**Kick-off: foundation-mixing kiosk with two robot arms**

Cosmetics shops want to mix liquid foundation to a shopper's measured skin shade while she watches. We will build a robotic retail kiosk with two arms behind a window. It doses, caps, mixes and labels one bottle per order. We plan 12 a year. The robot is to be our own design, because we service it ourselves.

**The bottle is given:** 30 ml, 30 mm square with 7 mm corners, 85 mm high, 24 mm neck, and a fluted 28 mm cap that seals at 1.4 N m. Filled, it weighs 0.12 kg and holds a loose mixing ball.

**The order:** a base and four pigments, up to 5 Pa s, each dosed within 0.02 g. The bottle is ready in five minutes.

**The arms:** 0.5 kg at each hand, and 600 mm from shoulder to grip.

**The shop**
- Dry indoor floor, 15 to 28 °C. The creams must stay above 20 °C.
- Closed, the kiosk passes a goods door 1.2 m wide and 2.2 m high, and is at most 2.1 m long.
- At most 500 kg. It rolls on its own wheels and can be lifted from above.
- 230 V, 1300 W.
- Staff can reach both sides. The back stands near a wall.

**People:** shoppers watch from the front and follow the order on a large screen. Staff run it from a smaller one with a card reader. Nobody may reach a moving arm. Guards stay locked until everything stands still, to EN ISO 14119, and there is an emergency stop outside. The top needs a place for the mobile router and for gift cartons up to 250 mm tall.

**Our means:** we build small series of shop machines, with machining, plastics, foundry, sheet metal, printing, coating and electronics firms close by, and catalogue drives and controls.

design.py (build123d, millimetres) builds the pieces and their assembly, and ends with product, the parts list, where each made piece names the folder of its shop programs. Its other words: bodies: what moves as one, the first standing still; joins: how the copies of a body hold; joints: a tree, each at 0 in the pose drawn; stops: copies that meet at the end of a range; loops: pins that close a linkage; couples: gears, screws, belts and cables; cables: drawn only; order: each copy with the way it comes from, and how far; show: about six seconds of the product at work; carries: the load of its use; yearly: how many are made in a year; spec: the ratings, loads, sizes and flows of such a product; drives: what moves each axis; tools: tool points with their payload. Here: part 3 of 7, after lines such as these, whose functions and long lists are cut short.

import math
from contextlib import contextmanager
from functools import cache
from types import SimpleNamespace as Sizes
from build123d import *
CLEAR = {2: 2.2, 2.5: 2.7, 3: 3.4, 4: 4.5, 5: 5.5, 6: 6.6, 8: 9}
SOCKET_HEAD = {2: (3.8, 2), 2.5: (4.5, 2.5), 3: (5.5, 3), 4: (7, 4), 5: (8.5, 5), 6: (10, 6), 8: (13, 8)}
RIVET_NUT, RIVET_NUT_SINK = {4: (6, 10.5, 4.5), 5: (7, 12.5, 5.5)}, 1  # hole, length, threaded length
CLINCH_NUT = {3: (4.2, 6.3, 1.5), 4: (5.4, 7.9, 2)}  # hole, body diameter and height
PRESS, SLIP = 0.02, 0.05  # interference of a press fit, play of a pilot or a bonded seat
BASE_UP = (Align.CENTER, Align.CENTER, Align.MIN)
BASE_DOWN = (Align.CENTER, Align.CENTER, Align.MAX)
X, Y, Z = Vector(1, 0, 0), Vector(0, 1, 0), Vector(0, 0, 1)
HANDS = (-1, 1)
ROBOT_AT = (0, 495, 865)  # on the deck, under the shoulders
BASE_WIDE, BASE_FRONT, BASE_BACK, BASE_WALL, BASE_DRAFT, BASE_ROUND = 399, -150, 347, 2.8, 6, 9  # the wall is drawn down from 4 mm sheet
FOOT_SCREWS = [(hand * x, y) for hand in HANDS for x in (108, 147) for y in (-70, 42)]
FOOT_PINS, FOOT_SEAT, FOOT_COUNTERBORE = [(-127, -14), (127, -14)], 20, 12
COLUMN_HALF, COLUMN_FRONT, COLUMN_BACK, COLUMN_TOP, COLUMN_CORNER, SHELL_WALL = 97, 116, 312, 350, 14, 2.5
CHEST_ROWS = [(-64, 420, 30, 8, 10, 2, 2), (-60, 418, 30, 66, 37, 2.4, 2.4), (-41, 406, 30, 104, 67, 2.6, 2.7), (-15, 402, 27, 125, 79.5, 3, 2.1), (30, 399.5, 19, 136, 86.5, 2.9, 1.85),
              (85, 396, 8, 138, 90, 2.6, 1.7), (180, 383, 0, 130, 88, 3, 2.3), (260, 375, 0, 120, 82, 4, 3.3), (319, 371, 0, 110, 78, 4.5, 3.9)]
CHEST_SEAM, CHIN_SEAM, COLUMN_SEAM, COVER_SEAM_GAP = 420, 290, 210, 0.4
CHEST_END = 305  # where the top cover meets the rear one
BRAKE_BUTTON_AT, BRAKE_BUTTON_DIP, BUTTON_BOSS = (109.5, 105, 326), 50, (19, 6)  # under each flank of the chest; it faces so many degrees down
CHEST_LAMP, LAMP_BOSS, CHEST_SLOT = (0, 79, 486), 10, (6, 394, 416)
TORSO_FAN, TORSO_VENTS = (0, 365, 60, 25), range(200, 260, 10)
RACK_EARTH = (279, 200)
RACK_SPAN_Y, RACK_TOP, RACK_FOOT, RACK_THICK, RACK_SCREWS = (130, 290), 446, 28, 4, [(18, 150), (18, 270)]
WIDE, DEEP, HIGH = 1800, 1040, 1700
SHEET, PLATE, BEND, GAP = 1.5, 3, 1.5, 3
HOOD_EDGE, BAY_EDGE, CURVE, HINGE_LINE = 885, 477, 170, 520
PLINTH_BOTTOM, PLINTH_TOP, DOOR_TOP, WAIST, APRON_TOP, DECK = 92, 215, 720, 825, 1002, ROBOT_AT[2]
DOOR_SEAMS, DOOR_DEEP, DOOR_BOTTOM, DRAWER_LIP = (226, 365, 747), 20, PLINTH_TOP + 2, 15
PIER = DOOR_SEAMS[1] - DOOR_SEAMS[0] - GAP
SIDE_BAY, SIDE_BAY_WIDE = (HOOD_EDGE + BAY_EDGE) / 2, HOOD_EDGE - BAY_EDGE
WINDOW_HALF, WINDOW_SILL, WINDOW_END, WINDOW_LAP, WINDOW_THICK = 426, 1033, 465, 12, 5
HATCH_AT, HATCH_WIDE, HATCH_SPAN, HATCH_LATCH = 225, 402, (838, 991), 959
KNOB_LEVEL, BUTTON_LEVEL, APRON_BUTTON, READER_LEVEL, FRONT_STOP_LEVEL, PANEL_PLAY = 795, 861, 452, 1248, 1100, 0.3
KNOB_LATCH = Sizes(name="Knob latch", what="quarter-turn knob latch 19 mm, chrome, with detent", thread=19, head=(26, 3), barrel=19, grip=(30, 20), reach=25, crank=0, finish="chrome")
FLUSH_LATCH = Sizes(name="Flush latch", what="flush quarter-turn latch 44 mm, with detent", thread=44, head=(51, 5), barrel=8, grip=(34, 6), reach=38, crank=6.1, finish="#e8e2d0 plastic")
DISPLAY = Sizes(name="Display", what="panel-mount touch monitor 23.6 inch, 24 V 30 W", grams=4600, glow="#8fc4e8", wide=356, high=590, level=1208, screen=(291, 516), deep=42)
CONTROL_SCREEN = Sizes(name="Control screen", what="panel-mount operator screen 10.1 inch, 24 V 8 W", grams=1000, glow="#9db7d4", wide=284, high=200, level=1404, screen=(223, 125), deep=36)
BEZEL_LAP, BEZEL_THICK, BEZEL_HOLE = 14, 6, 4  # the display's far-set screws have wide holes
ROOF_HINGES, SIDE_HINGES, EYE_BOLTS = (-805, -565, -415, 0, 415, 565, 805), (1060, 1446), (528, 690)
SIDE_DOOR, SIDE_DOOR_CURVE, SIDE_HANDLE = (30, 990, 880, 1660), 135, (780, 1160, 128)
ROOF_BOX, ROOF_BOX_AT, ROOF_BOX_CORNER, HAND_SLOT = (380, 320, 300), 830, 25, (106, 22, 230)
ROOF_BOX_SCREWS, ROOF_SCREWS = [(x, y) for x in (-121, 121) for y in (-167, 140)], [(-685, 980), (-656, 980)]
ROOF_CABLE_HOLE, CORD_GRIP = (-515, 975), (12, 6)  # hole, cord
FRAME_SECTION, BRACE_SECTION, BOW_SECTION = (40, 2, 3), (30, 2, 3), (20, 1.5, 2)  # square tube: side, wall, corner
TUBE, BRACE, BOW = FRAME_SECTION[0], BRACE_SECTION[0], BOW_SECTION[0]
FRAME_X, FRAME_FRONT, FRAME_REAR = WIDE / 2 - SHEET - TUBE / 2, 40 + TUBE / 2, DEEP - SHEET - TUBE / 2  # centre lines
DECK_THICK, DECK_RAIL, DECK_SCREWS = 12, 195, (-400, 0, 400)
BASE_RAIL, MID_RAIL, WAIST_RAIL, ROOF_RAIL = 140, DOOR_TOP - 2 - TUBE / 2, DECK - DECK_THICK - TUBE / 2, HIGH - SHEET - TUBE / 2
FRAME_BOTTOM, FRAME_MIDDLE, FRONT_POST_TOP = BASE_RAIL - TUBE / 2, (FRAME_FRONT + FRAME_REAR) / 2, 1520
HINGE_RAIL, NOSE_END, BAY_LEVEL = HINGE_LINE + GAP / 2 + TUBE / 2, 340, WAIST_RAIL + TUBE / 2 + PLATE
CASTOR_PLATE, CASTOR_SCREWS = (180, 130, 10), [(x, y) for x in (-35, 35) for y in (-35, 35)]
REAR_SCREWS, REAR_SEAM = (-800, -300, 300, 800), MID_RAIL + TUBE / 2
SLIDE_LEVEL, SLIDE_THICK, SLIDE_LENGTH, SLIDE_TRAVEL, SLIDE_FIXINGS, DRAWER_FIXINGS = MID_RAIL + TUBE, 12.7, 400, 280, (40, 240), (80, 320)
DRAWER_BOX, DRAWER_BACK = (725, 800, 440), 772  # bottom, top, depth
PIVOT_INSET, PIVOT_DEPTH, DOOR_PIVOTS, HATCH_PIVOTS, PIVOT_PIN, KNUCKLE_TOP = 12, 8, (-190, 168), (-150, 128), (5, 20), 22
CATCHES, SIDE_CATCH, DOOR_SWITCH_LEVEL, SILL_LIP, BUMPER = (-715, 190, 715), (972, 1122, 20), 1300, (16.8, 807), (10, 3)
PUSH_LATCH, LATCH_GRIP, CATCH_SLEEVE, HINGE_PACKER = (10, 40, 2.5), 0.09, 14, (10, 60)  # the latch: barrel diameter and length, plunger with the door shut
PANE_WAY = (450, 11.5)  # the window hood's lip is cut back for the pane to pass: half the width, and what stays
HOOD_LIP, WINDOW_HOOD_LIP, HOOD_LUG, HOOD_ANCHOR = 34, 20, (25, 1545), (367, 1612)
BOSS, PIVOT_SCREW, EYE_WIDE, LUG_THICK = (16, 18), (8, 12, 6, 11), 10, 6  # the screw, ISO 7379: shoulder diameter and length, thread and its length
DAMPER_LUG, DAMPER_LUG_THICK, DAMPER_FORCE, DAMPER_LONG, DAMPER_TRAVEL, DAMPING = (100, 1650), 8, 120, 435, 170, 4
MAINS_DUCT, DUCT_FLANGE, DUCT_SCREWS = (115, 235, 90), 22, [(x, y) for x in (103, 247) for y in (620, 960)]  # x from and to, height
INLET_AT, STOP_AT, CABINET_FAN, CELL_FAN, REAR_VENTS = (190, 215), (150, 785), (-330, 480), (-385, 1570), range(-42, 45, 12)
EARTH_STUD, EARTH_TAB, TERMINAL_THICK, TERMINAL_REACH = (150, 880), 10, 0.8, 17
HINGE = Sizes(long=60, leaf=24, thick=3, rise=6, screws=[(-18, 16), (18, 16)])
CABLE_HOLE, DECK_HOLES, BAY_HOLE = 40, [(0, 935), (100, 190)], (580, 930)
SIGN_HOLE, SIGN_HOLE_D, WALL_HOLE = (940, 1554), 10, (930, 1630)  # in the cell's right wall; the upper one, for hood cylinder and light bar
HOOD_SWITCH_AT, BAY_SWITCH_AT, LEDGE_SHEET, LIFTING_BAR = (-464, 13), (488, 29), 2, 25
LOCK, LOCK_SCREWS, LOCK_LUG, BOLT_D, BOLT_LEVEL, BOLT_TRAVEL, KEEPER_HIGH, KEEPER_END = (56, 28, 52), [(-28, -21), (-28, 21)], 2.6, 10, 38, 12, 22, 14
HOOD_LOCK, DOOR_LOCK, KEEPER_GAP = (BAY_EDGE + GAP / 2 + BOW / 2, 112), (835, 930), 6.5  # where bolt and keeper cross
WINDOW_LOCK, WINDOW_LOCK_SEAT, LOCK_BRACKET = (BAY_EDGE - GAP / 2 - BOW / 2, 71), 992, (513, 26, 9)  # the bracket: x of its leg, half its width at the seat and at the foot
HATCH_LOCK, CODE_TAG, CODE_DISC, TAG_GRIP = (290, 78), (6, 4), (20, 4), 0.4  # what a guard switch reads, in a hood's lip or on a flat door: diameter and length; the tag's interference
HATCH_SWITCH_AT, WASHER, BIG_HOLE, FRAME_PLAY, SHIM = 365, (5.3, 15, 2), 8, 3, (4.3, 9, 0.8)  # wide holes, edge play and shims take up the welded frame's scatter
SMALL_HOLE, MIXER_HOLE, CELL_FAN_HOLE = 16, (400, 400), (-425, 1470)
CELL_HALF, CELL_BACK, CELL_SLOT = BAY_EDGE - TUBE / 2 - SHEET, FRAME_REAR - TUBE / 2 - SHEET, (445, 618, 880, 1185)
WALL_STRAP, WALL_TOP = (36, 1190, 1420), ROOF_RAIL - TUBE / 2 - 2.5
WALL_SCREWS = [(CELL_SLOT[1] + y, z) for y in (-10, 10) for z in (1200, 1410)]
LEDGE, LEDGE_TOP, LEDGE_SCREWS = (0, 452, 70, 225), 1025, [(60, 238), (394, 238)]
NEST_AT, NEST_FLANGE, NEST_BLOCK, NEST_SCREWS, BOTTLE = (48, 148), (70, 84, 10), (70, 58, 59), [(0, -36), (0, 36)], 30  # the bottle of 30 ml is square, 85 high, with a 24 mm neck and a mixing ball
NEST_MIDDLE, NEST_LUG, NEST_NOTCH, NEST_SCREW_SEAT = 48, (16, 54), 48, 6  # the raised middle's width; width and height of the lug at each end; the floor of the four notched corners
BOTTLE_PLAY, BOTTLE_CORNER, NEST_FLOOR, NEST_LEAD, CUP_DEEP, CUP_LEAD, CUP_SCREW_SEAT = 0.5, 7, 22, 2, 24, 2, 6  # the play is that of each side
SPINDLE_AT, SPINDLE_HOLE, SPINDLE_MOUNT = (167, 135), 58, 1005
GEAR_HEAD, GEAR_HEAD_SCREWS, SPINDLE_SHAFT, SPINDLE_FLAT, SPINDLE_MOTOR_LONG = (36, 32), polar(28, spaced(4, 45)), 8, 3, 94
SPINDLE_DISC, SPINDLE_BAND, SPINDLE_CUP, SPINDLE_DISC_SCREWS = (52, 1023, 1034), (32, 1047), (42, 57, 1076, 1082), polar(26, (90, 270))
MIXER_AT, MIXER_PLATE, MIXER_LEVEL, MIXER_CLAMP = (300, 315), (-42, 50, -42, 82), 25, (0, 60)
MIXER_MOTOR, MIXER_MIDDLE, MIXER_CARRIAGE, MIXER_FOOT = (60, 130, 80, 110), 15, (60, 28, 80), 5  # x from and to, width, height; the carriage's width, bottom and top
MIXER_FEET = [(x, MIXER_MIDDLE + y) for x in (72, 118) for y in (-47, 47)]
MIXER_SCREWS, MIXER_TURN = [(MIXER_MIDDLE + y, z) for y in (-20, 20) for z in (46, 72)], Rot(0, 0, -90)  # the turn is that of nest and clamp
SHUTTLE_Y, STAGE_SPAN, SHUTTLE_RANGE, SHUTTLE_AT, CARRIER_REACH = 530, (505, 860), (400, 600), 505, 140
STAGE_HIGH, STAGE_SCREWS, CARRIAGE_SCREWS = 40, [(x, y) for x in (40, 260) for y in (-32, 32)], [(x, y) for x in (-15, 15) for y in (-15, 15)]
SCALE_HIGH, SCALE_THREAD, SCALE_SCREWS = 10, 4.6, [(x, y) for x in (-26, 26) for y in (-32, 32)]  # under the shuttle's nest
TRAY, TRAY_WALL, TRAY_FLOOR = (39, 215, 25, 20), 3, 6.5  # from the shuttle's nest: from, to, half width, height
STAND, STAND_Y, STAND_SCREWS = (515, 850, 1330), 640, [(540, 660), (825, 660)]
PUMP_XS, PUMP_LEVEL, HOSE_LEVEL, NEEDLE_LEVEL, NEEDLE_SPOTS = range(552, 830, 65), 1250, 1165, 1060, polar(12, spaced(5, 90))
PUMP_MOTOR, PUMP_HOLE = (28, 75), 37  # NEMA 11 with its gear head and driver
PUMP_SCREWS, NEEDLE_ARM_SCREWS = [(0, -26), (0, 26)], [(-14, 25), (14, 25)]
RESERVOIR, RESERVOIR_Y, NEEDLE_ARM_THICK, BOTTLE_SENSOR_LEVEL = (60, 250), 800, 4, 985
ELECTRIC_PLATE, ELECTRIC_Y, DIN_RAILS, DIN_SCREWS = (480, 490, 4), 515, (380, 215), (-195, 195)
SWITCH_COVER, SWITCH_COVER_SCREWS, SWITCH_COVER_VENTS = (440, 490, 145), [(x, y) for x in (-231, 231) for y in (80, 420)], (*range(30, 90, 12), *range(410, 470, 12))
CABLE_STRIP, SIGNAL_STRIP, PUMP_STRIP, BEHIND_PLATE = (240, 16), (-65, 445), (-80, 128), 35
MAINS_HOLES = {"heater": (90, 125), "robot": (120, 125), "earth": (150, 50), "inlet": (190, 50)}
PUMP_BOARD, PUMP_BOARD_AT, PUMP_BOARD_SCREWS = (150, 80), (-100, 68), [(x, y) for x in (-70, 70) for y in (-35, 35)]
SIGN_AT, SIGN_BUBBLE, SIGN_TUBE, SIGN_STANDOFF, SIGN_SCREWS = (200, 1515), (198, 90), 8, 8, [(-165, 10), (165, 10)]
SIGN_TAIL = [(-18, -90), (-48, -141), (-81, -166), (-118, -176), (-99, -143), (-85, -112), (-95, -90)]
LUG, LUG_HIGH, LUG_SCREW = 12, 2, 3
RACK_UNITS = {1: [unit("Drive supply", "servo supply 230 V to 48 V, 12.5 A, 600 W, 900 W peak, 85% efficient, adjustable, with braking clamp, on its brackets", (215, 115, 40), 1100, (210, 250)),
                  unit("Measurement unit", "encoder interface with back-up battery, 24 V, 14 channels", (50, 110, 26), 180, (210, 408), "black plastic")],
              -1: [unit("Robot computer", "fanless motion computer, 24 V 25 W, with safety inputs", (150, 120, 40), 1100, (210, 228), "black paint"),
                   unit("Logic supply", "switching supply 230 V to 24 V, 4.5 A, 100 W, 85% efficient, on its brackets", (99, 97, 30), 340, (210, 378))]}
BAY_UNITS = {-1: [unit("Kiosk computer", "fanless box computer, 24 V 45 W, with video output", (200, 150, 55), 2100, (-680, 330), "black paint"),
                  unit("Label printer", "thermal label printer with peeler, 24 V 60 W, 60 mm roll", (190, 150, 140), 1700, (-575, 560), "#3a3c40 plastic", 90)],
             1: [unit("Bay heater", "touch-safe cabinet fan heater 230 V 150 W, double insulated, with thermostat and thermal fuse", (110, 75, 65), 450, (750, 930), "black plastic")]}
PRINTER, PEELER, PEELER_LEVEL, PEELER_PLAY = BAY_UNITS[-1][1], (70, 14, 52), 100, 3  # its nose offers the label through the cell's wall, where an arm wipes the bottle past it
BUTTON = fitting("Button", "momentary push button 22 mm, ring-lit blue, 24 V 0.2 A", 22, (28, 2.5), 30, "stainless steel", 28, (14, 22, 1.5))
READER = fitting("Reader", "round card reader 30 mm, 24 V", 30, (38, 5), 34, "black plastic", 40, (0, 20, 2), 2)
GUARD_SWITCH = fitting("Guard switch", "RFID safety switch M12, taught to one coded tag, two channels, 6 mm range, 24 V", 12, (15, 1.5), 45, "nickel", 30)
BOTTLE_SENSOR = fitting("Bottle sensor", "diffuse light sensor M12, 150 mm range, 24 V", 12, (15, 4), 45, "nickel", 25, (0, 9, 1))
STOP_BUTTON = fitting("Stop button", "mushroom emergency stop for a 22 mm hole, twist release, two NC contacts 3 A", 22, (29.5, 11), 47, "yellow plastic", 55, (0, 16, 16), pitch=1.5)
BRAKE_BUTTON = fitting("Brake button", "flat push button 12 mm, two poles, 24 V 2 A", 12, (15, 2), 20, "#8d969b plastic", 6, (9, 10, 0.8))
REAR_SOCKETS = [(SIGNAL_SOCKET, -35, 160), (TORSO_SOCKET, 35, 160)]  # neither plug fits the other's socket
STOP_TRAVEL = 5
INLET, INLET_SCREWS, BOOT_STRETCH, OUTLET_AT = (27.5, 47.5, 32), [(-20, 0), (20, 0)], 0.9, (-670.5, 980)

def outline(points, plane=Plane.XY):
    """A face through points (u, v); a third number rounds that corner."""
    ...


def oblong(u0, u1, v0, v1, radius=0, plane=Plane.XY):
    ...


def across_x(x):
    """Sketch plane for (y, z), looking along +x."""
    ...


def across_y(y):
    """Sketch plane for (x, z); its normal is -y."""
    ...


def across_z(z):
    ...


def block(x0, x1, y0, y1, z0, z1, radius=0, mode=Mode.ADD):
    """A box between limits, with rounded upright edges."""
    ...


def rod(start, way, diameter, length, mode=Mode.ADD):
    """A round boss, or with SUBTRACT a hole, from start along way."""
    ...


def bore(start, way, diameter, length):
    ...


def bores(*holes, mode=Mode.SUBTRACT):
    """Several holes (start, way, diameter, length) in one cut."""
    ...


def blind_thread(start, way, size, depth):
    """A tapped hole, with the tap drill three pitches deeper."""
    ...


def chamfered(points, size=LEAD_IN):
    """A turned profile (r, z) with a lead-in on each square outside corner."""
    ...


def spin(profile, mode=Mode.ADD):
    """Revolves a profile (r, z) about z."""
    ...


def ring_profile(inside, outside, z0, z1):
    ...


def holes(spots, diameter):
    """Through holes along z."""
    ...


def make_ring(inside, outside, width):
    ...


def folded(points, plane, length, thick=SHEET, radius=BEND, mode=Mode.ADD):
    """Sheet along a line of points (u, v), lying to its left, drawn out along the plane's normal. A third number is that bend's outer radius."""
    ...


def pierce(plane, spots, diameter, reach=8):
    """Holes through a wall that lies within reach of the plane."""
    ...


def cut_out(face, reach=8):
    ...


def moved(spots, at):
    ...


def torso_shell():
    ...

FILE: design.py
def make_torso_front():
    with BuildPart() as cover:
        add(torso_shell())
        block(-BASE_WIDE, BASE_WIDE, BASE_FRONT, COLUMN_SEAM - COVER_SEAM_GAP / 2, 0, CHIN_SEAM - COVER_SEAM_GAP, mode=Mode.INTERSECT)
    return cover.part


def brake_button_seat(hand):
    x, y, z = BRAKE_BUTTON_AT
    return Pos(hand * x, y, z) * Rot(0, hand * (90 + BRAKE_BUTTON_DIP), 0)


def make_chest_bottom():
    wide, low, high = CHEST_SLOT
    with BuildPart() as cover:
        add(torso_shell())
        block(-BASE_WIDE, BASE_WIDE, BASE_FRONT, COLUMN_SEAM - COVER_SEAM_GAP / 2, CHIN_SEAM, CHEST_SEAM, mode=Mode.INTERSECT)
        cut_out(oblong(-wide / 2, wide / 2, low, high, wide / 2 - 0.1, across_y(-70)), 20)
        for seat in (Plane(brake_button_seat(hand)) for hand in HANDS):
            rod(seat.origin, -seat.z_dir, *BUTTON_BOSS)
            bores((seat.origin, seat.z_dir, BUTTON_BOSS[0] - 2, 2), (seat.origin, -seat.z_dir, BRAKE_BUTTON.thread + PANEL_PLAY, BUTTON_BOSS[1]))
    return cover.part


def make_torso_rear():
    (x, z, size, _), front, back, top = TORSO_FAN, COLUMN_SEAM + COVER_SEAM_GAP / 2, CHEST_ROWS[-1][0], CHEST_LAMP[2]
    with BuildPart() as cover:
        add(torso_shell())
        seams = [(front, 0), (BASE_BACK, 0), (BASE_BACK, top), (CHEST_END, top), (CHEST_END, CHEST_SEAM), (front, CHEST_SEAM)]
        extrude(outline(seams, across_x(0)), BASE_WIDE, both=True, mode=Mode.INTERSECT)
        for kind, *spot in REAR_SOCKETS:
            pierce(across_y(COLUMN_BACK), [spot], kind.thread + PANEL_PLAY)
        pierce(across_y(back), moved(fan_spots(size), (x, z)), CLEAR[4])
        cut_out([oblong(-50, 50, level, level + 4, 1.9, across_y(COLUMN_BACK)) for level in TORSO_VENTS])
        cut_out([oblong(x - 19, x + 19, z + level - 2, z + level + 2, 1.9, across_y(back)) for level in range(-18, 20, 7)])
    return cover.part


def fan_spots(size):
    half = {60: 25, 120: 52.5}[size]
    return [(x, y) for x in (-half, half) for y in (-half, half)]


def rack_spots():
    return [(each.at[0], each.at[1] + along_z) for units in RACK_UNITS.values() for each in units for along_z, _ in each.spots]


def make_electronics_rack():
    y0, y1 = RACK_SPAN_Y
    with BuildPart() as rack:
        folded([(-RACK_THICK / 2, RACK_TOP), (-RACK_THICK / 2, FOOT_SEAT), (RACK_FOOT, FOOT_SEAT)], across_y(y1), y1 - y0, RACK_THICK, RACK_THICK)
        pierce(across_x(0), rack_spots(), LUG_SCREW, RACK_THICK)
        pierce(across_x(0), [RACK_EARTH], 4, RACK_THICK)
        pierce(across_z(FOOT_SEAT), RACK_SCREWS, 4)
    return rack.part


# ---------------------------------------------------------------- cabinet: frame

RAIL_LENGTH, DEPTH_RAIL_LENGTH = 2 * FRAME_X - TUBE, FRAME_REAR - FRAME_FRONT - TUBE

ROOF_RAIL_LENGTH, ROOF_RAIL_MIDDLE = FRAME_REAR - HINGE_RAIL - TUBE, (FRAME_REAR + HINGE_RAIL) / 2
SLIDE_FRONT, HALF_TUBE, SILL_TOP = FRAME_FRONT - TUBE / 2 + 2, TUBE / 2, WAIST + 2 - BUMPER[1]
# The faces that the hoods' pivot screws seat on: the struts' in the side bays, the cylinder's in the cell
STRUT_SEAT, ROD_SEAT, CYLINDER_EYE = BAY_EDGE + GAP / 2 + BOW + LUG_THICK + BOSS[1], BAY_EDGE - GAP / 2 - BOW - LUG_THICK - BOSS[1], 9
DAMPER_SEAT = BAY_EDGE - GAP / 2 - BOW - DAMPER_LUG_THICK
ANCHOR_ENDS = {"Strut anchor": DAMPER_SEAT, "Double anchor": ROD_SEAT + CYLINDER_EYE}


def tube_section(section, plane):
    side, wall, corner = section
    return oblong(-side / 2, side / 2, -side / 2, side / 2, corner, plane) - oblong(wall - side / 2, side / 2 - wall, wall - side / 2, side / 2 - wall, corner - wall, plane)


def make_tube(way, length, nuts, plain, section):
    """Square tube about the origin. nuts: (thread of a rivet nut, place on the axis, the way to the wall); plain: holes, likewise."""
    with BuildPart() as tube:
        extrude(tube_section(section, Plane((0, 0, 0), x_dir=Y if way == X else X, z_dir=way)), length / 2, both=True)
        for size, at, wall in nuts:
            r = RIVET_NUT[size][0] / 2
            bore(at, wall, 2 * r, TUBE)
            with Locations(Plane(at + wall * HALF_TUBE, z_dir=wall)):
                Cone(r, r + RIVET_NUT_SINK, RIVET_NUT_SINK, align=BASE_DOWN, mode=Mode.SUBTRACT)
        for diameter, at, wall in plain:
            bore(at, wall, diameter, TUBE)
    return tube.part


def make_castor_plate():
    long, wide, thick = CASTOR_PLATE
    with BuildPart() as plate:
        block(-long / 2, long / 2, -wide / 2, wide / 2, 0, thick, 4)
        holes(CASTOR_SCREWS, 8)
    return plate.part


def make_lifting_bar():
    half = (FRAME_X - BAY_EDGE - TUBE) / 2
    with BuildPart() as bar:
        block(-half, half, -HALF_TUBE, HALF_TUBE, -LIFTING_BAR, 0)
        holes([(EYE_BOLTS[0] - (FRAME_X + BAY_EDGE) / 2, 0)], 12)
    return bar.part


def make_pivot_boss(long, blind_ends=0):
    """Round bar for a pivot screw: tapped through, or blind from both ends."""
    size, threaded = PIVOT_SCREW[2:]
    with BuildPart() as boss:
        Cylinder(BOSS[0] / 2, long, align=BASE_UP)
        for start, way in [((0, 0, long), -Z), ((0, 0, 0), Z)][:blind_ends]:
            blind_thread(start, way, size, threaded + 2)
        if not blind_ends:
            holes([(0, 0)], size)
    return boss.part


def make_post_tab(thick, hole):
    """On a rear post, behind the side door."""
    with BuildPart() as tab:
        extrude(oblong(-15, FRAME_REAR - HALF_TUBE - SIDE_CATCH[0], -15, 15, 0, across_x(0)), thick / 2, both=True)
        pierce(across_x(0), [(0, 0)], hole)
    return tab.part


def make_catch_sleeve():
    """Reamed small, so that the latch's ribs grip."""
    return make_ring(PUSH_LATCH[0] - LATCH_GRIP, CATCH_SLEEVE, FRAME_FACE - SHEET - PUSH_LATCH[2])


def make_hinge_packer():
    """Leads a side door's hinge load from the thin panel into the front post."""
    thick, long = HINGE_PACKER
    with BuildPart() as packer:
        block(-thick / 2, thick / 2, SHEET + 0.5, FRAME_FACE, -long / 2, long / 2)
    return packer.part


def make_sill():
    """The drawers' latches catch behind its lip, and the side hoods close on it."""
    y, bottom = SILL_LIP
    with BuildPart() as sill:
        folded([(FRAME_FACE, SILL_TOP), (y, SILL_TOP), (y, bottom)], across_x(-RAIL_LENGTH / 2), RAIL_LENGTH)
        pierce(across_z(SILL_TOP), [BAY_SWITCH_AT], GUARD_SWITCH.thread + PANEL_PLAY)
    return sill.part


# ---------------------------------------------------------------- cabinet: fixed skin

INSIDE_HALF, FRAME_FACE = WIDE / 2 - SHEET, FRAME_FRONT - HALF_TUBE


def side_door_outline(less):
    y0, y1, z0, z1 = SIDE_DOOR
    return outline([(y0 + less, z0 + less, 8), (y1 - less, z0 + less, 8), (y1 - less, z1 - less, 8), (y0 + less, z1 - less, SIDE_DOOR_CURVE - less)], across_x(-SHEET / 2))


def make_side_panel(with_stop):
    with BuildPart() as panel:
        extrude(outline([(0, PLINTH_BOTTOM), (DEEP, PLINTH_BOTTOM), (DEEP, HIGH), (0, HIGH, CURVE)], across_x(-SHEET / 2)), SHEET)
        cut_out(side_door_outline(-GAP / 2))
        if with_stop:
            pierce(across_x(0), [STOP_AT], STOP_BUTTON.thread + PANEL_PLAY)
    return panel.part


def make_side_rim():
    wide = INSIDE_HALF - HOOD_EDGE
    with BuildPart() as rim:
        folded([(HINGE_LINE + GAP / 2, HIGH), (0, HIGH, CURVE), (0, PLINTH_BOTTOM)], across_x(-wide / 2), wide)
    return rim.part


def make_roof():
    with BuildPart() as roof:
        block(-INSIDE_HALF, INSIDE_HALF, HINGE_LINE + GAP / 2, DEEP - SHEET, -SHEET, 0)
        holes([spot for x in ROOF_HINGES for spot in moved(HINGE.screws, (x, HINGE_LINE))] + ROOF_SCREWS, CLEAR[4])
        holes([(hand * EYE_BOLTS[0], EYE_BOLTS[1]) for hand in HANDS], 17)
        holes(moved(ROOF_BOX_SCREWS, (0, ROOF_BOX_AT)), CLINCH_NUT[3][0])
        holes([ROOF_CABLE_HOLE], CORD_GRIP[0])
    return roof.part


def make_plinth():
    with BuildPart() as plinth:
        folded([(FRAME_FACE, PLINTH_TOP), (0, PLINTH_TOP), (0, PLINTH_BOTTOM)], across_x(0.5 - HOOD_EDGE), 2 * HOOD_EDGE - 1)
    return plinth.part


def make_pier():
    with BuildPart() as pier:
        folded([(-PIER / 2, FRAME_FACE), (-PIER / 2, 0), (PIER / 2, 0), (PIER / 2, FRAME_FACE)], Plane.XY, DOOR_TOP - GAP / 2 - PLINTH_TOP)
    return pier.part


def make_apron():
    half, top, bottom = BAY_EDGE - GAP / 2, APRON_TOP - GAP / 2, WAIST + 2
    with BuildPart() as apron:
        folded([(FRAME_FACE, top), (0, top), (0, bottom), (FRAME_FACE, bottom)], across_x(-half), 2 * half)
        for hand in HANDS:
            cut_out(oblong(hand * HATCH_AT - HATCH_WIDE / 2, hand * HATCH_AT + HATCH_WIDE / 2, *HATCH_SPAN, 2, across_y(0)))
        pierce(across_y(0), [(APRON_BUTTON, BUTTON_LEVEL)], BUTTON.thread + PANEL_PLAY)
        pierce(across_z(top), [HOOD_SWITCH_AT], GUARD_SWITCH.thread + PANEL_PLAY)
    return apron.part


def rear_spots(*levels):
    return [(x, z) for x in REAR_SCREWS for z in levels]


def vents(x, z):
    cut_out([oblong(x - 45, x + 45, z + level - 3, z + level + 3, 2.9, across_y(0)) for level in REAR_VENTS])


def make_lower_rear_panel():
    (x, z), face = INLET_AT, across_y(0)
    with BuildPart() as panel:
        extrude(oblong(FRAME_PLAY - INSIDE_HALF, INSIDE_HALF - FRAME_PLAY, PLINTH_BOTTOM, REAR_SEAM, 2, face), SHEET)
        pierce(face, rear_spots(BASE_RAIL, MID_RAIL), BIG_HOLE)
        pierce(face, moved(fan_spots(120), CABINET_FAN), CLEAR[4])
        pierce(face, moved(INLET_SCREWS, INLET_AT), CLINCH_NUT[3][0])
        cut_out(oblong(x - INLET[0] / 2, x + INLET[0] / 2, z - INLET[1] / 2, z + INLET[1] / 2, 2, face))
        vents(*CABINET_FAN)
    return panel.part


def make_upper_rear_panel():
    face = across_y(0)
    with BuildPart() as panel:
        extrude(oblong(FRAME_PLAY - INSIDE_HALF, INSIDE_HALF - FRAME_PLAY, REAR_SEAM + GAP, HIGH, 2, face), SHEET)
        pierce(face, rear_spots(WAIST_RAIL, ROOF_RAIL), BIG_HOLE)
        for x in (-SIDE_BAY, CELL_FAN[0], SIDE_BAY):
            vents(x, CELL_FAN[1])
    return panel.part


def deck_spots():
    return [(hand * DECK_RAIL, FRAME_MIDDLE + y) for hand in HANDS for y in DECK_SCREWS]


def make_cupboard_floor():
    with BuildPart() as floor:
        block(0.5 - INSIDE_HALF, INSIDE_HALF - 0.5, FRAME_FRONT + HALF_TUBE + 1, FRAME_REAR - HALF_TUBE - 1, 0, SHEET)
        holes([(hand * DECK_RAIL, FRAME_MIDDLE) for hand in HANDS], CLEAR[5])
        holes([EARTH_STUD], 5)
        holes(DUCT_SCREWS, CLINCH_NUT[4][0])
    return floor.part


def lock_frames(hand):
    """Of a bay's hood lock and door lock: on the floor under the bolt's mouth, x along the bolt."""
    return [Pos(hand * x, y, BAY_LEVEL) * Rot(0, 0, turn) * Pos(-KEEPER_GAP, 0, 0) for (x, y), turn in ((HOOD_LOCK, 90 + 90 * hand), (DOOR_LOCK, 90))]


def lock_seats(hand):
    return [[tuple((frame * Pos(*spot)).position)[:2] for spot in LOCK_SCREWS] for frame in lock_frames(hand)]


def window_lock_frame(hand):
    """In a side bay, out of the customer's reach, on its bracket."""
    return Pos(hand * WINDOW_LOCK[0], WINDOW_LOCK[1], WINDOW_LOCK_SEAT) * Rot(0, 0, 90 + 90 * hand) * Pos(-KEEPER_GAP, 0, 0)


def hatch_lock_frame(hand):
    return Pos(hand * HATCH_LOCK[0], HATCH_LOCK[1], DECK) * Rot(0, 0, 90 - 90 * hand) * Pos(-KEEPER_GAP, 0, 0)


def make_bay_floor(hand):
    inner, post, outer = BAY_EDGE, BAY_EDGE + HALF_TUBE + 1, INSIDE_HALF - 4
    y0, y1, y = FRAME_FRONT + HALF_TUBE + 1, FRAME_REAR - HALF_TUBE - 1, EYE_BOLTS[1]
    edge = [(inner, y0), (outer, y0), (outer, y1), (inner, y1), (inner, y + HALF_TUBE + 1), (post, y + HALF_TUBE + 1), (post, y - HALF_TUBE - 1), (inner, y - HALF_TUBE - 1)]
    with BuildPart() as floor:
        extrude(outline([(hand * u, v) for u, v in edge]), PLATE)
        holes([spot for each in BAY_UNITS[hand] for spot in moved(each.seats, each.at)] + [spot for lock in lock_seats(hand) for spot in lock], LUG_SCREW)
        holes([(hand * BAY_HOLE[0], BAY_HOLE[1])], CABLE_HOLE)
        if hand > 0:
            holes(moved(STAGE_SCREWS, (STAGE_SPAN[0], SHUTTLE_Y)), LUG_SCREW)
            holes(STAND_SCREWS, CLINCH_NUT[4][0])
    return floor.part


def make_roof_box():
    """One strip, rolled at the four corners and welded at the rear."""
    (wide, deep, high), (long, tall, level), r = ROOF_BOX, HAND_SLOT, ROOF_BOX_CORNER
    with BuildPart() as box:
        folded([(-0.1, deep / 2), (-wide / 2, deep / 2, r), (-wide / 2, -deep / 2, r), (wide / 2, -deep / 2, r), (wide / 2, deep / 2, r), (0.1, deep / 2)], Plane.XY, high - SHEET)
        cut_out(oblong(14 - long / 2, 14 + long / 2, level - tall / 2, level + tall / 2, 3, across_x(0)), wide)
        pierce(across_x(-wide / 2), [(110, 20)], SMALL_HOLE)
    return box.part


def make_roof_box_floor():
    wide, deep, _ = ROOF_BOX
    with BuildPart() as floor:
        block(-wide / 2, wide / 2, -deep / 2, deep / 2, 0, SHEET, ROOF_BOX_CORNER)
        for x, y in ROOF_BOX_SCREWS[::2]:
            block(x - 7, x + 7, y - 6, y + 14, 0, SHEET, 3)
        holes(ROOF_BOX_SCREWS, CLEAR[3])
    return floor.part


# ---------------------------------------------------------------- cabinet: hoods, doors and drawers

SIDE_HOOD_BOTTOM, WINDOW_HOOD_BOTTOM = WAIST + 2, APRON_TOP + GAP / 2


def hood_skin(wide, bottom, lip):
    folded([(HINGE_LINE - GAP / 2, HIGH), (0, HIGH, CURVE), (0, bottom), (lip, bottom)], across_x(-wide / 2), wide)


def bezel_spots(screen):
    return [(x * (screen.wide - BEZEL_LAP + 2) / 2, y * (screen.high - BEZEL_LAP + 2) / 2) for x in HANDS for y in HANDS]


def make_side_hood(screen):
    half, high, face = screen.wide / 2 - BEZEL_LAP + 0.5, screen.high / 2 - BEZEL_LAP + 0.5, across_y(0)
    with BuildPart() as hood:
        hood_skin(SIDE_BAY_WIDE - GAP, SIDE_HOOD_BOTTOM, HOOD_LIP)
        cut_out(oblong(-half, half, screen.level - high, screen.level + high, 3, face))
        pierce(face, moved(bezel_spots(screen), (0, screen.level)), BEZEL_HOLE if screen is DISPLAY else CLEAR[3])
        pierce(face, [(0, BUTTON_LEVEL)], BUTTON.thread + PANEL_PLAY)
        if screen is CONTROL_SCREEN:
            pierce(face, [(0, READER_LEVEL)], READER.thread + PANEL_PLAY)
            pierce(face, [(0, FRONT_STOP_LEVEL)], STOP_BUTTON.thread + PANEL_PLAY)
            pierce(across_z(SIDE_HOOD_BOTTOM), moved([BAY_SWITCH_AT], (-SIDE_BAY, 0)), CODE_TAG[0])
    return hood.part


def make_window_hood():
    with BuildPart() as hood:
        hood_skin(2 * BAY_EDGE - GAP, WINDOW_HOOD_BOTTOM, WINDOW_HOOD_LIP)
        block(-WINDOW_HALF, WINDOW_HALF, -5, WINDOW_END, WINDOW_SILL, HIGH + 5, mode=Mode.SUBTRACT)
        block(-PANE_WAY[0], PANE_WAY[0], PANE_WAY[1], 2 * WINDOW_HOOD_LIP, WINDOW_HOOD_BOTTOM, WINDOW_SILL, 3, Mode.SUBTRACT)
        pierce(across_z(WINDOW_HOOD_BOTTOM), [HOOD_SWITCH_AT], CODE_TAG[0])
    return hood.part


def bow_line(bottom):
    """The centre line (y, z) of a hood's bow: foot, corner and hinge end, then the corner's radius."""
    inset = SHEET + BOW / 2
    return (inset, bottom + SHEET + BEND), (inset, HIGH - inset), (HINGE_LINE - GAP / 2, HIGH - inset), CURVE - inset


def make_hood_bow(bottom):
    """A bent tube under each edge of a hood: it takes the strut's 70 N m and, with the tie, the twist of lifting from one side."""
    *points, radius = bow_line(bottom)
    with BuildPart() as bow:
        with BuildLine(Plane.YZ) as path:
            FilletPolyline(*points, radius=radius)
        sweep(tube_section(BOW_SECTION, Plane((0, *points[0]))), path=path.line)
    return bow.part


def make_window():
    half = WINDOW_HALF + WINDOW_LAP
    with BuildPart() as window:
        folded([(WINDOW_END + WINDOW_LAP, HIGH - SHEET), (SHEET, HIGH - SHEET, CURVE - SHEET), (SHEET, WINDOW_SILL - WINDOW_LAP)], across_x(-half), 2 * half, WINDOW_THICK)
    return window.part


def make_hood_lug():
    """About its pivot; it is welded on the side of a bow."""
    with BuildPart() as lug:
        extrude(outline([(-21, -40, 2), (-6, -40, 2), (12, -8, 8), (12, 12, 8), (-4, 25, 4), (-17, 25, 2)], across_x(-LUG_THICK / 2)), LUG_THICK)
    return lug.part


def make_damper_lug():
    """About its pivot, y toward the bow that it is welded on."""
    with BuildPart() as lug:
        extrude(outline([(-8, -12, 6), (-8, 12, 6), (24, 22, 2), (24, -22, 2)], across_x(-DAMPER_LUG_THICK / 2)), DAMPER_LUG_THICK)
        pierce(across_x(0), [(0, 0)], PIVOT_SCREW[2])
    return lug.part


def leaf(wide, high, deep):
    """A door about its pivot line, with flanges at both ends of that line."""
    folded([(deep - PIVOT_DEPTH, high / 2), (-PIVOT_DEPTH, high / 2), (-PIVOT_DEPTH, -high / 2), (deep - PIVOT_DEPTH, -high / 2)], across_x(-PIVOT_INSET), wide)


DOOR_HIGH, CORNER = DOOR_TOP - GAP / 2 - DOOR_BOTTOM, SHEET + BEND


def make_cupboard_door(wide):
    edge = wide - PIVOT_INSET
    with BuildPart() as door:
        leaf(wide - CORNER, DOOR_HIGH, DOOR_DEEP)
        folded([(0, -PIVOT_DEPTH), (edge, -PIVOT_DEPTH), (edge, DOOR_DEEP - PIVOT_DEPTH)], across_z(CORNER - DOOR_HIGH / 2), DOOR_HIGH - 2 * CORNER)
    return door.part


HATCH_PIVOT = HATCH_SPAN[0] + GAP / 2 + PIVOT_INSET


def make_hatch():
    with BuildPart() as hatch:
        leaf(HATCH_SPAN[1] - HATCH_SPAN[0] - GAP, HATCH_WIDE - GAP, 12)
        pierce(across_y(-PIVOT_DEPTH), [(HATCH_LATCH - HATCH_PIVOT, 0)], FLUSH_LATCH.thread + PANEL_PLAY)
    return hatch.part


def handle_spots():
    y, z, span = SIDE_HANDLE
    return [(y, z - span / 2), (y, z + span / 2)]


def make_side_door():
    with BuildPart() as door:
        extrude(side_door_outline(GAP / 2), SHEET)
        pierce(across_x(0), handle_spots(), CLEAR[4])
    return door.part


def make_keeper(reach):
    """About the bolt; it is welded on at x = -reach."""
    half = KEEPER_HIGH / 2
    with BuildPart() as keeper:
        extrude(outline([(-reach, -half), (KEEPER_END, -half, 5), (KEEPER_END, half, 5), (-reach, half)]), PLATE / 2, both=True)
        holes([(0, 0)], BOLT_D + 3)
    return keeper.part


def make_lock_bracket():
    """About the middle of the window lock's screws, x toward the cell. Its leg is welded on the front rail, and its seat's end on the cell's wall."""
    (leg, half, foot), middle = LOCK_BRACKET, WINDOW_LOCK[0] + KEEPER_GAP - LOCK_SCREWS[0][0]
    low = WAIST_RAIL + HALF_TUBE - WINDOW_LOCK_SEAT
    with BuildPart() as bracket:
        folded([(middle - CELL_HALF - SHEET, 0), (middle - leg, 0), (middle - leg, low)], across_y(half), 2 * half, PLATE, PLATE)
        for hand in HANDS:
            cut_out(outline([(hand * foot, low), (hand * half, low), (hand * half, -30)], across_x(middle - leg)))
        holes([(0, y) for _, y in LOCK_SCREWS], LUG_SCREW)
    return bracket.part


def make_drawer_front(wide):
    top, bottom = WAIST - GAP / 2, DOOR_TOP + GAP / 2
    with BuildPart() as front:
        folded([(DRAWER_LIP, top), (0, top), (0, bottom), (DRAWER_LIP, bottom)], across_x(-wide / 2), wide)
        pierce(across_y(0), [(0, KNOB_LEVEL)], KNOB_LATCH.thread + PANEL_PLAY)
    return front.part


def make_drawer_box(wide):
    (bottom, top, deep), half = DRAWER_BOX, wide / 2
    with BuildPart() as box:
        folded([(-half, top), (-half, bottom), (half, bottom), (half, top)], across_y(deep - CORNER), deep - CORNER - SHEET)
        folded([(deep / 2, bottom), (deep, bottom), (deep, DRAWER_BACK)], across_x(CORNER - half), wide - 2 * CORNER)
        pierce(across_x(0), [(SLIDE_FRONT + y, SLIDE_LEVEL) for y in DRAWER_FIXINGS], CLEAR[4], wide)
    return box.part


# ---------------------------------------------------------------- cell

def make_deck():
    with BuildPart() as deck:
        block(FRAME_PLAY - CELL_HALF, CELL_HALF - FRAME_PLAY, FRAME_FACE + FRAME_PLAY, CELL_BACK - FRAME_PLAY, -DECK_THICK, 0, 3)
        holes(deck_spots(), BIG_HOLE)
        holes(moved(RACK_SCREWS, ROBOT_AT), 12)  # to undo the electronics rack, which then lifts out and frees the drive boards
        holes(moved(FOOT_SCREWS, ROBOT_AT), 5)
        holes(moved(FOOT_PINS, ROBOT_AT), 6 - PRESS)
        holes(LEDGE_SCREWS + moved(MIXER_FEET, MIXER_AT), 4)
        holes([tuple((hatch_lock_frame(hand) * Pos(*spot)).position)[:2] for hand in HANDS for spot in LOCK_SCREWS], LUG_SCREW)
        holes(DECK_HOLES, CABLE_HOLE)
        holes([MIXER_HOLE], SMALL_HOLE)
    return deck.part


def make_cell_wall(slotted):
    """The right wall has the shuttle's slot, the left one a window for the label printer's nose."""
    (y0, y1, z0, z1), face, top = CELL_SLOT, across_x(-SHEET / 2), WALL_TOP
    with BuildPart() as wall:
        extrude(outline([(FRAME_FACE + 1, DECK - DECK_THICK), (CELL_BACK, DECK - DECK_THICK), (CELL_BACK, top), (FRAME_FACE + 1, top, CURVE - FRAME_FACE)], face), SHEET)
        pierce(face, [HOOD_ANCHOR], BOSS[0] + 8)
        if slotted:
            cut_out(outline([(y0, z0, 5), (y1, z0), (y1, z1), (y0, z1, 30)], face))
            pierce(face, [SIGN_HOLE], SIGN_HOLE_D)
            pierce(face, [WALL_HOLE], SMALL_HOLE)
            pierce(face, WALL_SCREWS, CLEAR[3])
        else:
            (y, z), (wide, high) = (PRINTER.at[1], BAY_LEVEL + PEELER_LEVEL), (size / 2 + PEELER_PLAY for size in PEELER[:2])
            cut_out(oblong(y - wide, y + wide, z - high, z + high, 5, face))
    return wall.part


def make_wall_strap():
    """Stiffens the right wall over the slot's square corner."""
    wide, low, high = WALL_STRAP
    with BuildPart() as strap:
        extrude(oblong(CELL_SLOT[1] - wide / 2, CELL_SLOT[1] + wide / 2, low, high, 3, across_x(0)), PLATE)
        pierce(across_x(0), WALL_SCREWS, 3)
    return strap.part


def make_cell_back(hand):
    """The right half carries the sign; the left one the fan that draws the robot's heat out of the cell"""
    face = across_y(0)
    with BuildPart() as wall:
        extrude(oblong(*sorted((hand, hand * CELL_HALF)), DECK - DECK_THICK, ROOF_RAIL, 0, face), SHEET / 2, both=True)
        if hand > 0:
            pierce(face, moved(SIGN_SCREWS, SIGN_AT), CLINCH_NUT[3][0])
        else:
            vents(*CELL_FAN)
            pierce(face, moved(fan_spots(120), CELL_FAN), CLEAR[4])
            pierce(face, [CELL_FAN_HOLE], SMALL_HOLE)
    return wall.part


def make_ledge():
    (x0, x1, y0, y1), t = LEDGE, LEDGE_SHEET
    with BuildPart() as ledge:
        folded([(y1 + 25, DECK + t), (y1, DECK + t), (y1, LEDGE_TOP), (y0, LEDGE_TOP), (y0, LEDGE_TOP - 20)], across_x(x0 + 2 * t), x1 - x0 - 4 * t, t, t)
        folded([(x0 + 50, LEDGE_TOP), (x0, LEDGE_TOP), (x0, DECK)], across_y(y1 - 2 * t), y1 - y0 - 4 * t, t, t)
        folded([(x1, DECK), (x1, LEDGE_TOP), (x1 - 50, LEDGE_TOP)], across_y(y1 - 2 * t), y1 - y0 - 4 * t, t, t)  # the leg beside the right wall
        pierce(across_z(LEDGE_TOP), [SPINDLE_AT], SPINDLE_HOLE)
        pierce(across_z(LEDGE_TOP), moved(NEST_SCREWS, NEST_AT), CLINCH_NUT[3][0])
        pierce(across_z(DECK), LEDGE_SCREWS, CLEAR[4])
    return ledge.part


def make_spindle_bracket():
    wall, t = LEDGE[3] - LEDGE_SHEET - SPINDLE_AT[1], LEDGE_SHEET
    with BuildPart() as bracket:
        folded([(wall, -30), (wall, 0), (-27, 0)], across_x(-27), 54, t, t)
        pierce(Plane.XY, GEAR_HEAD_SCREWS, CLEAR[3])
        pierce(Plane.XY, [(0, 0)], 22.4)
    return bracket.part


def bottle_seat(top, deep, lead):
    """A square pocket with a 45 degree lead-in."""
    half = BOTTLE / 2 + BOTTLE_PLAY
    block(-half, half, -half, half, top - deep, top, BOTTLE_CORNER, Mode.SUBTRACT)
    extrude(oblong(-half - lead, half + lead, -half - lead, half + lead, BOTTLE_CORNER + lead, across_z(top)), lead, dir=-Z, taper=45, mode=Mode.SUBTRACT)


def make_nest():
    """Takes the square bottle in its raised middle."""
    (long, wide, thick), (across, deep, high), (lug, lug_high) = NEST_FLANGE, NEST_BLOCK, NEST_LUG
    with BuildPart() as nest:
        block(-long / 2, long / 2, -wide / 2, wide / 2, 0, thick, 4)
        block(-across / 2, across / 2, -deep / 2, deep / 2, thick, NEST_NOTCH, 3)
        block(-NEST_MIDDLE / 2, NEST_MIDDLE / 2, -deep / 2, deep / 2, NEST_NOTCH, high, 3)
        block(-across / 2, across / 2, -lug / 2, lug / 2, NEST_NOTCH, lug_high, 3)
        fillet([edge for edge in nest.edges().filter_by(Axis.Z) if math.dist((abs(edge.center().X), abs(edge.center().Y)), (NEST_MIDDLE / 2, lug / 2)) < 0.1], 5.5)
        bottle_seat(high, high - NEST_FLOOR, NEST_LEAD)
        with Locations(*[(*spot, thick) for spot in NEST_SCREWS]):
            CounterBoreHole(CLEAR[3] / 2, 3.25, thick - NEST_SCREW_SEAT)
    return nest.part


HUB_D, HUB_BOTTOM, HUB_PIN = 18, SPINDLE_MOUNT + 5, (10, 0)
HUB_LONG, HUB_SET = SPINDLE_BAND[1] - HUB_BOTTOM, 6


def spindle_hub_profile():
    band = SPINDLE_DISC[2] - HUB_BOTTOM
    return chamfered([(0, 0), (HUB_D / 2, 0), (HUB_D / 2, band), (SPINDLE_BAND[0] / 2, band), (SPINDLE_BAND[0] / 2, HUB_LONG), (0, HUB_LONG)])


def make_spindle_hub():
    with BuildPart() as hub:
        spin(spindle_hub_profile())
        bore((0, 0, 0), Z, SPINDLE_SHAFT, 18)
        bore((0, 0, HUB_SET), X, 4, HUB_D)
        blind_thread((0, 0, HUB_LONG), -Z, 4, 10)
        bore((*HUB_PIN, HUB_LONG), -Z, 3 - PRESS / 2, 5)
        for spot in SPINDLE_DISC_SCREWS:
            blind_thread((*spot, SPINDLE_DISC[2] - HUB_BOTTOM), Z, 3, 6)
    return hub.part


def spindle_disc_profile():
    diameter, bottom, top = SPINDLE_DISC
    return chamfered(ring_profile(HUB_D + 2 * SLIP, diameter, 0, top - bottom), 0.8)


def make_spindle_disc():
    with BuildPart() as disc:
        spin(spindle_disc_profile())
        holes(SPINDLE_DISC_SCREWS, CLEAR[3])
    return disc.part


def spindle_cup_profile():
    body, rim, under, top = SPINDLE_CUP
    under, top = under - SPINDLE_BAND[1], top - SPINDLE_BAND[1]
    return chamfered([(CLEAR[4] / 2, 0), (body / 2, 0), (body / 2, under), (rim / 2, under), (rim / 2, top), (CLEAR[4] / 2, top)], 0.8)


def make_spindle_cup():
    """Its square socket turns the bottle by 22 mm of its flanks, with 44 N on each at 1.4 N m, and lets it slide along the axis while a gripper holds the cap."""
    top = SPINDLE_CUP[3] - SPINDLE_BAND[1]
    with BuildPart() as cup:
        spin(spindle_cup_profile())
        bottle_seat(top, CUP_DEEP, CUP_LEAD)
        bore((0, 0, CUP_SCREW_SEAT), Z, 8, top)
        bore((*HUB_PIN, 0), Z, 3 + SLIP, 5)
    return cup.part


def bubble(grow):
    half, radius = SIGN_BUBBLE
    return oblong(-half - grow, half + grow, -radius - grow, radius + grow, radius + grow - 0.5)


def make_sign_back():
    (x0, y0), tip, (x1, y1) = SIGN_TAIL[0], SIGN_TAIL[3], SIGN_TAIL[-1]
    with BuildPart() as back:
        extrude(bubble(10), WINDOW_THICK)
        extrude(outline([(x0 + 16, y0), (x0 - 30, tip[1] + 8, 40), (tip[0] - 22, tip[1] - 12, 8), (x1 - 10, y1 - 25, 20), (x1 - 10, y1)]), WINDOW_THICK)
        holes(SIGN_SCREWS, CLEAR[3])
    return back.part

# ---------------------------------------------------------------- dosing bay and electrics

def make_mixer_plate():
    """A shelf on the shaker's carriage, for the nest and its clamp."""
    x0, x1, y0, y1 = MIXER_PLATE
    with BuildPart() as plate:
        folded([(x0, MIXER_LEVEL), (x1, MIXER_LEVEL), (x1, MIXER_CARRIAGE[2])], across_y(y1), y1 - y0, PLATE, PLATE)
        pierce(across_x(x1), MIXER_SCREWS, CLEAR[4])
        holes([(y, x) for x, y in NEST_SCREWS] + moved([(y, x) for x, y in PUMP_SCREWS], MIXER_CLAMP), 3)
    return plate.part


def make_carrier():
    with BuildPart() as carrier:
        extrude(outline([(-40, -45, 6), (40, -45, 6), (80, -25, 20), (CARRIER_REACH + 25, -25, 6), (CARRIER_REACH + 25, 25, 6), (80, 25, 20), (40, 45, 6), (-40, 45, 6)]), PLATE)
        holes(SCALE_SCREWS, CLEAR[3])
        holes(moved(CARRIAGE_SCREWS, (CARRIER_REACH, 0)), CLEAR[4])
    return carrier.part


def make_drip_tray():
    """Lies under the needles wherever the bottle doesn't, and takes 100 ml of drips and purged pigment. It sits on the carriage's screw heads and lifts off for washing."""
    (x0, x1, half, high), (head, head_high) = TRAY, SOCKET_HEAD[4]
    with BuildPart() as tray:
        block(x0, x1, -half, half, 0, high, 3)
        block(x0 + TRAY_WALL, x1 - TRAY_WALL, TRAY_WALL - half, half - TRAY_WALL, TRAY_FLOOR, high, 6, Mode.SUBTRACT)
        bores(*[((*spot, 0), Z, head + 1, head_high + 0.5) for spot in moved(CARRIAGE_SCREWS, (CARRIER_REACH, 0))])
    return tray.part


def make_pump_stand():
    (x0, x1, top), face = STAND, across_y(STAND_Y)
    with BuildPart() as stand:
        folded([(STAND_Y, top), (STAND_Y, BAY_LEVEL), (STAND_Y + 35, BAY_LEVEL)], across_x(x0), x1 - x0, PLATE, PLATE)
        pierce(face, [(x, PUMP_LEVEL) for x in PUMP_XS], PUMP_HOLE)
        pierce(face, [spot for x in PUMP_XS for spot in moved(PUMP_SCREWS, (x, PUMP_LEVEL))] + moved(NEEDLE_ARM_SCREWS, (SHUTTLE_RANGE[1], NEEDLE_LEVEL)), LUG_SCREW)
        pierce(face, [(x + 8, HOSE_LEVEL) for x in PUMP_XS], SMALL_HOLE)
        pierce(face, [(SHUTTLE_RANGE[1], BOTTLE_SENSOR_LEVEL)], BOTTLE_SENSOR.thread + PANEL_PLAY)
        pierce(across_z(BAY_LEVEL), STAND_SCREWS, CLEAR[4])
    return stand.part


def make_needle_arm():
    reach = STAND_Y - SHUTTLE_Y
    with BuildPart() as arm:
        folded([(-18, 0), (reach, 0), (reach, 36)], across_x(-24), 48, NEEDLE_ARM_THICK, NEEDLE_ARM_THICK)
        pierce(Plane.XY, NEEDLE_SPOTS, 4)
        pierce(across_y(reach), NEEDLE_ARM_SCREWS, CLEAR[LUG_SCREW])
    return arm.part


def make_reservoir_rack():
    x0, x1 = PUMP_XS[0] - 40, PUMP_XS[-1] + 40
    with BuildPart() as rack:
        folded([(45, 0), (45, 80), (-45, 80), (-45, 0)], across_x(x0), x1 - x0)
        pierce(across_z(80), [(x, 0) for x in PUMP_XS], RESERVOIR[0] + 1)
    return rack.part


def strip_outline(more, plane):
    long, wide = (size / 2 + more for size in CABLE_STRIP)
    return oblong(-long, long, -wide, wide, 5 + more, plane)


def make_switch_cover():
    """Screwed over all switchgear, down to the cupboard's floor; no slot or gap takes a finger."""
    (wide, high, deep), edge = SWITCH_COVER, ELECTRIC_PLATE[0] / 2
    half = wide / 2
    with BuildPart() as cover:
        folded([(edge, SHEET), (half, SHEET), (half, deep), (-half, deep), (-half, SHEET), (-edge, SHEET)], across_y(high - CORNER), high - CORNER - 2)
        folded([(high, 1), (high, deep), (high / 2, deep)], across_x(CORNER - half), wide - 2 * CORNER)
        pierce(Plane.XY, SWITCH_COVER_SCREWS, CLEAR[4])
        cut_out([oblong(level - 2, level + 2, 40, deep - 30, 1.9, across_x(0)) for level in SWITCH_COVER_VENTS], wide)
    return cover.part


def make_mains_duct():
    """Shuts in the inlet's back, its lead and the earth stud, from the electrical plate to the screwed rear panel. Its front end is notched over the plate's foot."""
    (x0, x1, high), front, rear = MAINS_DUCT, ELECTRIC_Y + ELECTRIC_PLATE[2] + 1, DEEP - SHEET - 1.5
    with BuildPart() as duct:
        folded([(x1 + DUCT_FLANGE, SHEET), (x1, SHEET), (x1, high), (x0, high), (x0, SHEET), (x0 - DUCT_FLANGE, SHEET)], across_y(rear), rear - front)
        block(0, 2 * x1, front, ELECTRIC_Y + 47, 0, 2 * ELECTRIC_PLATE[2], mode=Mode.SUBTRACT)
        holes(DUCT_SCREWS, CLEAR[4])
    return duct.part


def make_electrical_plate():
    (wide, high, thick), face = ELECTRIC_PLATE, across_y(0)
    with BuildPart() as plate:
        folded([(0, high), (0, 0), (45, 0)], across_x(-wide / 2), wide, thick, thick)
        pierce(face, [(x, z) for x in DIN_SCREWS for z in DIN_RAILS], 4)
        pierce(face, SWITCH_COVER_SCREWS, 4)
        pierce(face, moved(PUMP_BOARD_SCREWS, PUMP_BOARD_AT), 3)
        pierce(face, MAINS_HOLES.values(), SMALL_HOLE)
        cut_out([strip_outline(0, face.shift_origin((x, 0, z))) for x, z in (SIGNAL_STRIP, PUMP_STRIP)])
        pierce(Plane.XY, [(hand * DECK_RAIL, FRAME_MIDDLE - ELECTRIC_Y) for hand in HANDS], CLEAR[5])
    return plate.part


# ---------------------------------------------------------------- bought fittings: outer shapes only

def make_fitting(kind):
    """A round panel fitting: its head on z = 0, its threaded body below."""
    (diameter, high), r = kind.head, kind.thread / 2
    with BuildPart() as body:
        spin([(0, -kind.deep), (r - 1, -kind.deep), (r - 1, -kind.threaded), (r, -kind.threaded), (r, 0), (diameter / 2, 0), (diameter / 2, high, kind.round), (0, high)])
        if kind.hollow:
            spin(ring_profile(*kind.hollow[:2], high - kind.hollow[2], high), Mode.SUBTRACT)
    return body.part


def make_panel_nut(size):
    with BuildPart() as nut:
        with BuildSketch():
            RegularPolygon(size / 2 + 2.5, 12 if size > 40 else 6, major_radius=False)
            Circle(size / 2, mode=Mode.SUBTRACT)
        extrude(amount=3.5)
    return nut.part


def make_ring_terminal(size):
    """Its barrel lies along x."""
    with BuildPart() as terminal:
        Cylinder(size, TERMINAL_THICK, align=BASE_UP)
        block(0, 9, -1.7, 1.7, 0, TERMINAL_THICK)
        rod((7, 0, 2.4), X, 4.6, TERMINAL_REACH - 7)
        holes([(0, 0)], size + 0.3)
    return terminal.part


def make_stop_head():
    (_, stem, deep), high = STOP_BUTTON.hollow, STOP_BUTTON.head[1]
    with BuildPart() as head:
        spin([(0, high - deep + STOP_TRAVEL), (stem / 2 - 0.1, high - deep + STOP_TRAVEL), (stem / 2 - 0.1, high + STOP_TRAVEL), (20, high + STOP_TRAVEL), (20, high + 26, 6), (0, high + 28)])
    return head.part


def make_latch_body(latch):
    (diameter, high), r, grip = latch.head, latch.thread / 2, latch.grip[0] / 2 + 0.1
    well = [(grip, high), (grip, -5), (5.05, -5)] if latch.crank else [(5.05, high)]
    with BuildPart() as body:
        spin([(5.05, -latch.barrel), (r, -latch.barrel), (r, 0), (diameter / 2, 0), (diameter / 2, high, high / 2), *well])
        extrude(across_z(-latch.barrel) * (Face(Wire.make_circle(6.8)) & oblong(-7, 1, -1, 7)), 2.6, dir=Z, mode=Mode.SUBTRACT)  # a quarter turn for the grip's key
    return body.part


def make_latch_grip(latch):
    (diameter, top), end = latch.grip, -latch.barrel - 0.2
    seat = [(5, -4.9), (diameter / 2, -4.9)] if latch.crank else [(5, latch.head[1] + 0.1), (11, latch.head[1] + 0.1), (11, 8), (diameter / 2, 11, 2)]
    with BuildPart() as grip:
        spin([(0, end), (5, end), *seat, (diameter / 2, top, 1 if latch.crank else 4), (0, top)])
        block(-3, 3, -3, 3, end - 1.9, end)
        block(-1, 1, 0, 6.5, -latch.barrel, 2.4 - latch.barrel)
        bore((0, 0, end - 2), Z, 4, 7)
        if latch.crank:  # finger wells either side of a bar
            for hand in HANDS:
                block(-10, 10, *sorted((2 * hand, 11 * hand)), -2, top, 3, Mode.SUBTRACT)
    return grip.part


def make_latch_cam(latch):
    level = -latch.barrel - 2.2
    with BuildPart() as cam:
        block(-8, 8, -8, latch.reach, level, level + 2, 4)
        if latch.crank:
            block(-8, 8, latch.reach - 9, latch.reach, level, level + 2 + latch.crank, 4)
        block(-3.05, 3.05, -3.05, 3.05, level, level + 2, mode=Mode.SUBTRACT)
    return cam.part


def make_hinge_leaf(fixed):
    """The axis lies along x, over the seam; the fixed leaf has the pin and lies toward +y. Each leaf has two ridges, which meet the other's at 180 degrees."""
    half, way, knuckle = HINGE.long / 2, 1 if fixed else -1, HINGE.rise - 0.2
    spans = [(-half, -half / 2 - 0.1), (half / 2 + 0.1, half)] if fixed else [(-half / 2, half / 2)]
    with BuildPart() as hinge:
        block(-half, half, *sorted((way * (HINGE.rise + 0.2), way * HINGE.leaf)), -HINGE.rise, HINGE.thick - HINGE.rise)
        for start, end in ((HINGE.rise + 0.2, HINGE.rise + 3), (HINGE.leaf - 3, HINGE.leaf)):
            block(-half, half, *sorted((way * start, way * end)), -HINGE.rise, 0)
        for x0, x1 in spans:
            rod((x0, 0, 0), X, 2 * knuckle, x1 - x0)
            block(x0, x1, *sorted((way * 3, way * (HINGE.rise + 1))), -HINGE.rise, 0)
        rod((-half, 0, 0), X, 4 if fixed else 4.1, HINGE.long, Mode.ADD if fixed else Mode.SUBTRACT)
        if fixed:
            holes(HINGE.screws, CLEAR[4])
    return hinge.part


def make_pivot_block():
    with BuildPart() as pivot:
        block(-5, 5, 0, FRAME_FACE - PIVOT_DEPTH, 0, 10)
        rod((0, 0, 0), Z, 9.8, 10)
        holes([(0, 0)], PIVOT_PIN[0] - PRESS)
    return pivot.part


def make_pivot_leaf(heel, way=1):
    """Its plate lies on the block when open, and its heel, if it has one, when shut. way: that of the door along x."""
    skin = SHEET - PIVOT_DEPTH
    with BuildPart() as pivot:
        block(*sorted((-11 * way, 20 * way)), skin, -5, 0, KNUCKLE_TOP)
        if heel:
            block(5, 9, -5, 12, 0, KNUCKLE_TOP)
        block(-5, 5, -5, 5, 10.1, KNUCKLE_TOP)
        bore((0, 0, 10), Z, PIVOT_PIN[0] + 0.1, KNUCKLE_TOP)
    return pivot.part


def make_hinge_pin():
    diameter, long = PIVOT_PIN
    with BuildPart() as pin:
        spin([(0, -long), (diameter / 2 - 0.5, -long), (diameter / 2, 1 - long), (diameter / 2, 0), (4, 0), (4, 2, 1), (0, 2)])
    return pin.part


def make_slide_channel(hand):
    with BuildPart() as channel:
        block(*sorted((0, hand * 11)), 0, SLIDE_LENGTH, -17.5, 17.5)
        block(*sorted((hand * 1.2, hand * 11)), 0, SLIDE_LENGTH - 2, -16.2, 16.2, mode=Mode.SUBTRACT)
        block(*sorted((0, hand * 6)), SLIDE_LENGTH - SLIDE_TRAVEL - 12, SLIDE_LENGTH - SLIDE_TRAVEL - 10, 7, 16.5)
        pierce(across_x(0), [(y, 0) for y in SLIDE_FIXINGS], CLEAR[4])
    return channel.part


def make_slide_runner(hand):
    with BuildPart() as runner:
        block(*sorted((hand * 6.5, hand * SLIDE_THICK)), 0, SLIDE_LENGTH - 2, -16.1, 16.1)
        block(*sorted((hand * 2, hand * 7)), SLIDE_LENGTH - 10, SLIDE_LENGTH - 2, 7, 16)
        pierce(across_x(0), [(y, 0) for y in SLIDE_FIXINGS], 10, 14)
        pierce(across_x(0), [(y, 0) for y in DRAWER_FIXINGS], 4, 14)
    return runner.part


def make_magnet_catch(high):
    with BuildPart() as catch:
        spin([(0, -6), (2.5, -6), (2.5, 0), (6, 0), (6, high - 7), (10, high - 7), (10, high), (0, high)])
    return catch.part


def make_lock_body():
    long, wide, high = LOCK
    with BuildPart() as body:
        block(-long, 0, -wide / 2, wide / 2, 0, high, 2)
        block(-long / 2 - LUG, LUG - long / 2, -wide, wide, 0, LOCK_LUG, 3)
        bore((0, 0, BOLT_LEVEL), -X, BOLT_D + 0.1, 20)
        bore((-12, 0, BOLT_LEVEL), -X, BOLT_D + 4.1, BOLT_TRAVEL + 4)
        holes(LOCK_SCREWS, CLEAR[LUG_SCREW])
    return body.part


def make_lock_bolt():
    with BuildPart() as bolt:
        rod((-12, 0, BOLT_LEVEL), X, BOLT_D, 12 + BOLT_TRAVEL)
        rod((-12, 0, BOLT_LEVEL), -X, BOLT_D + 4, 4)
    return bolt.part
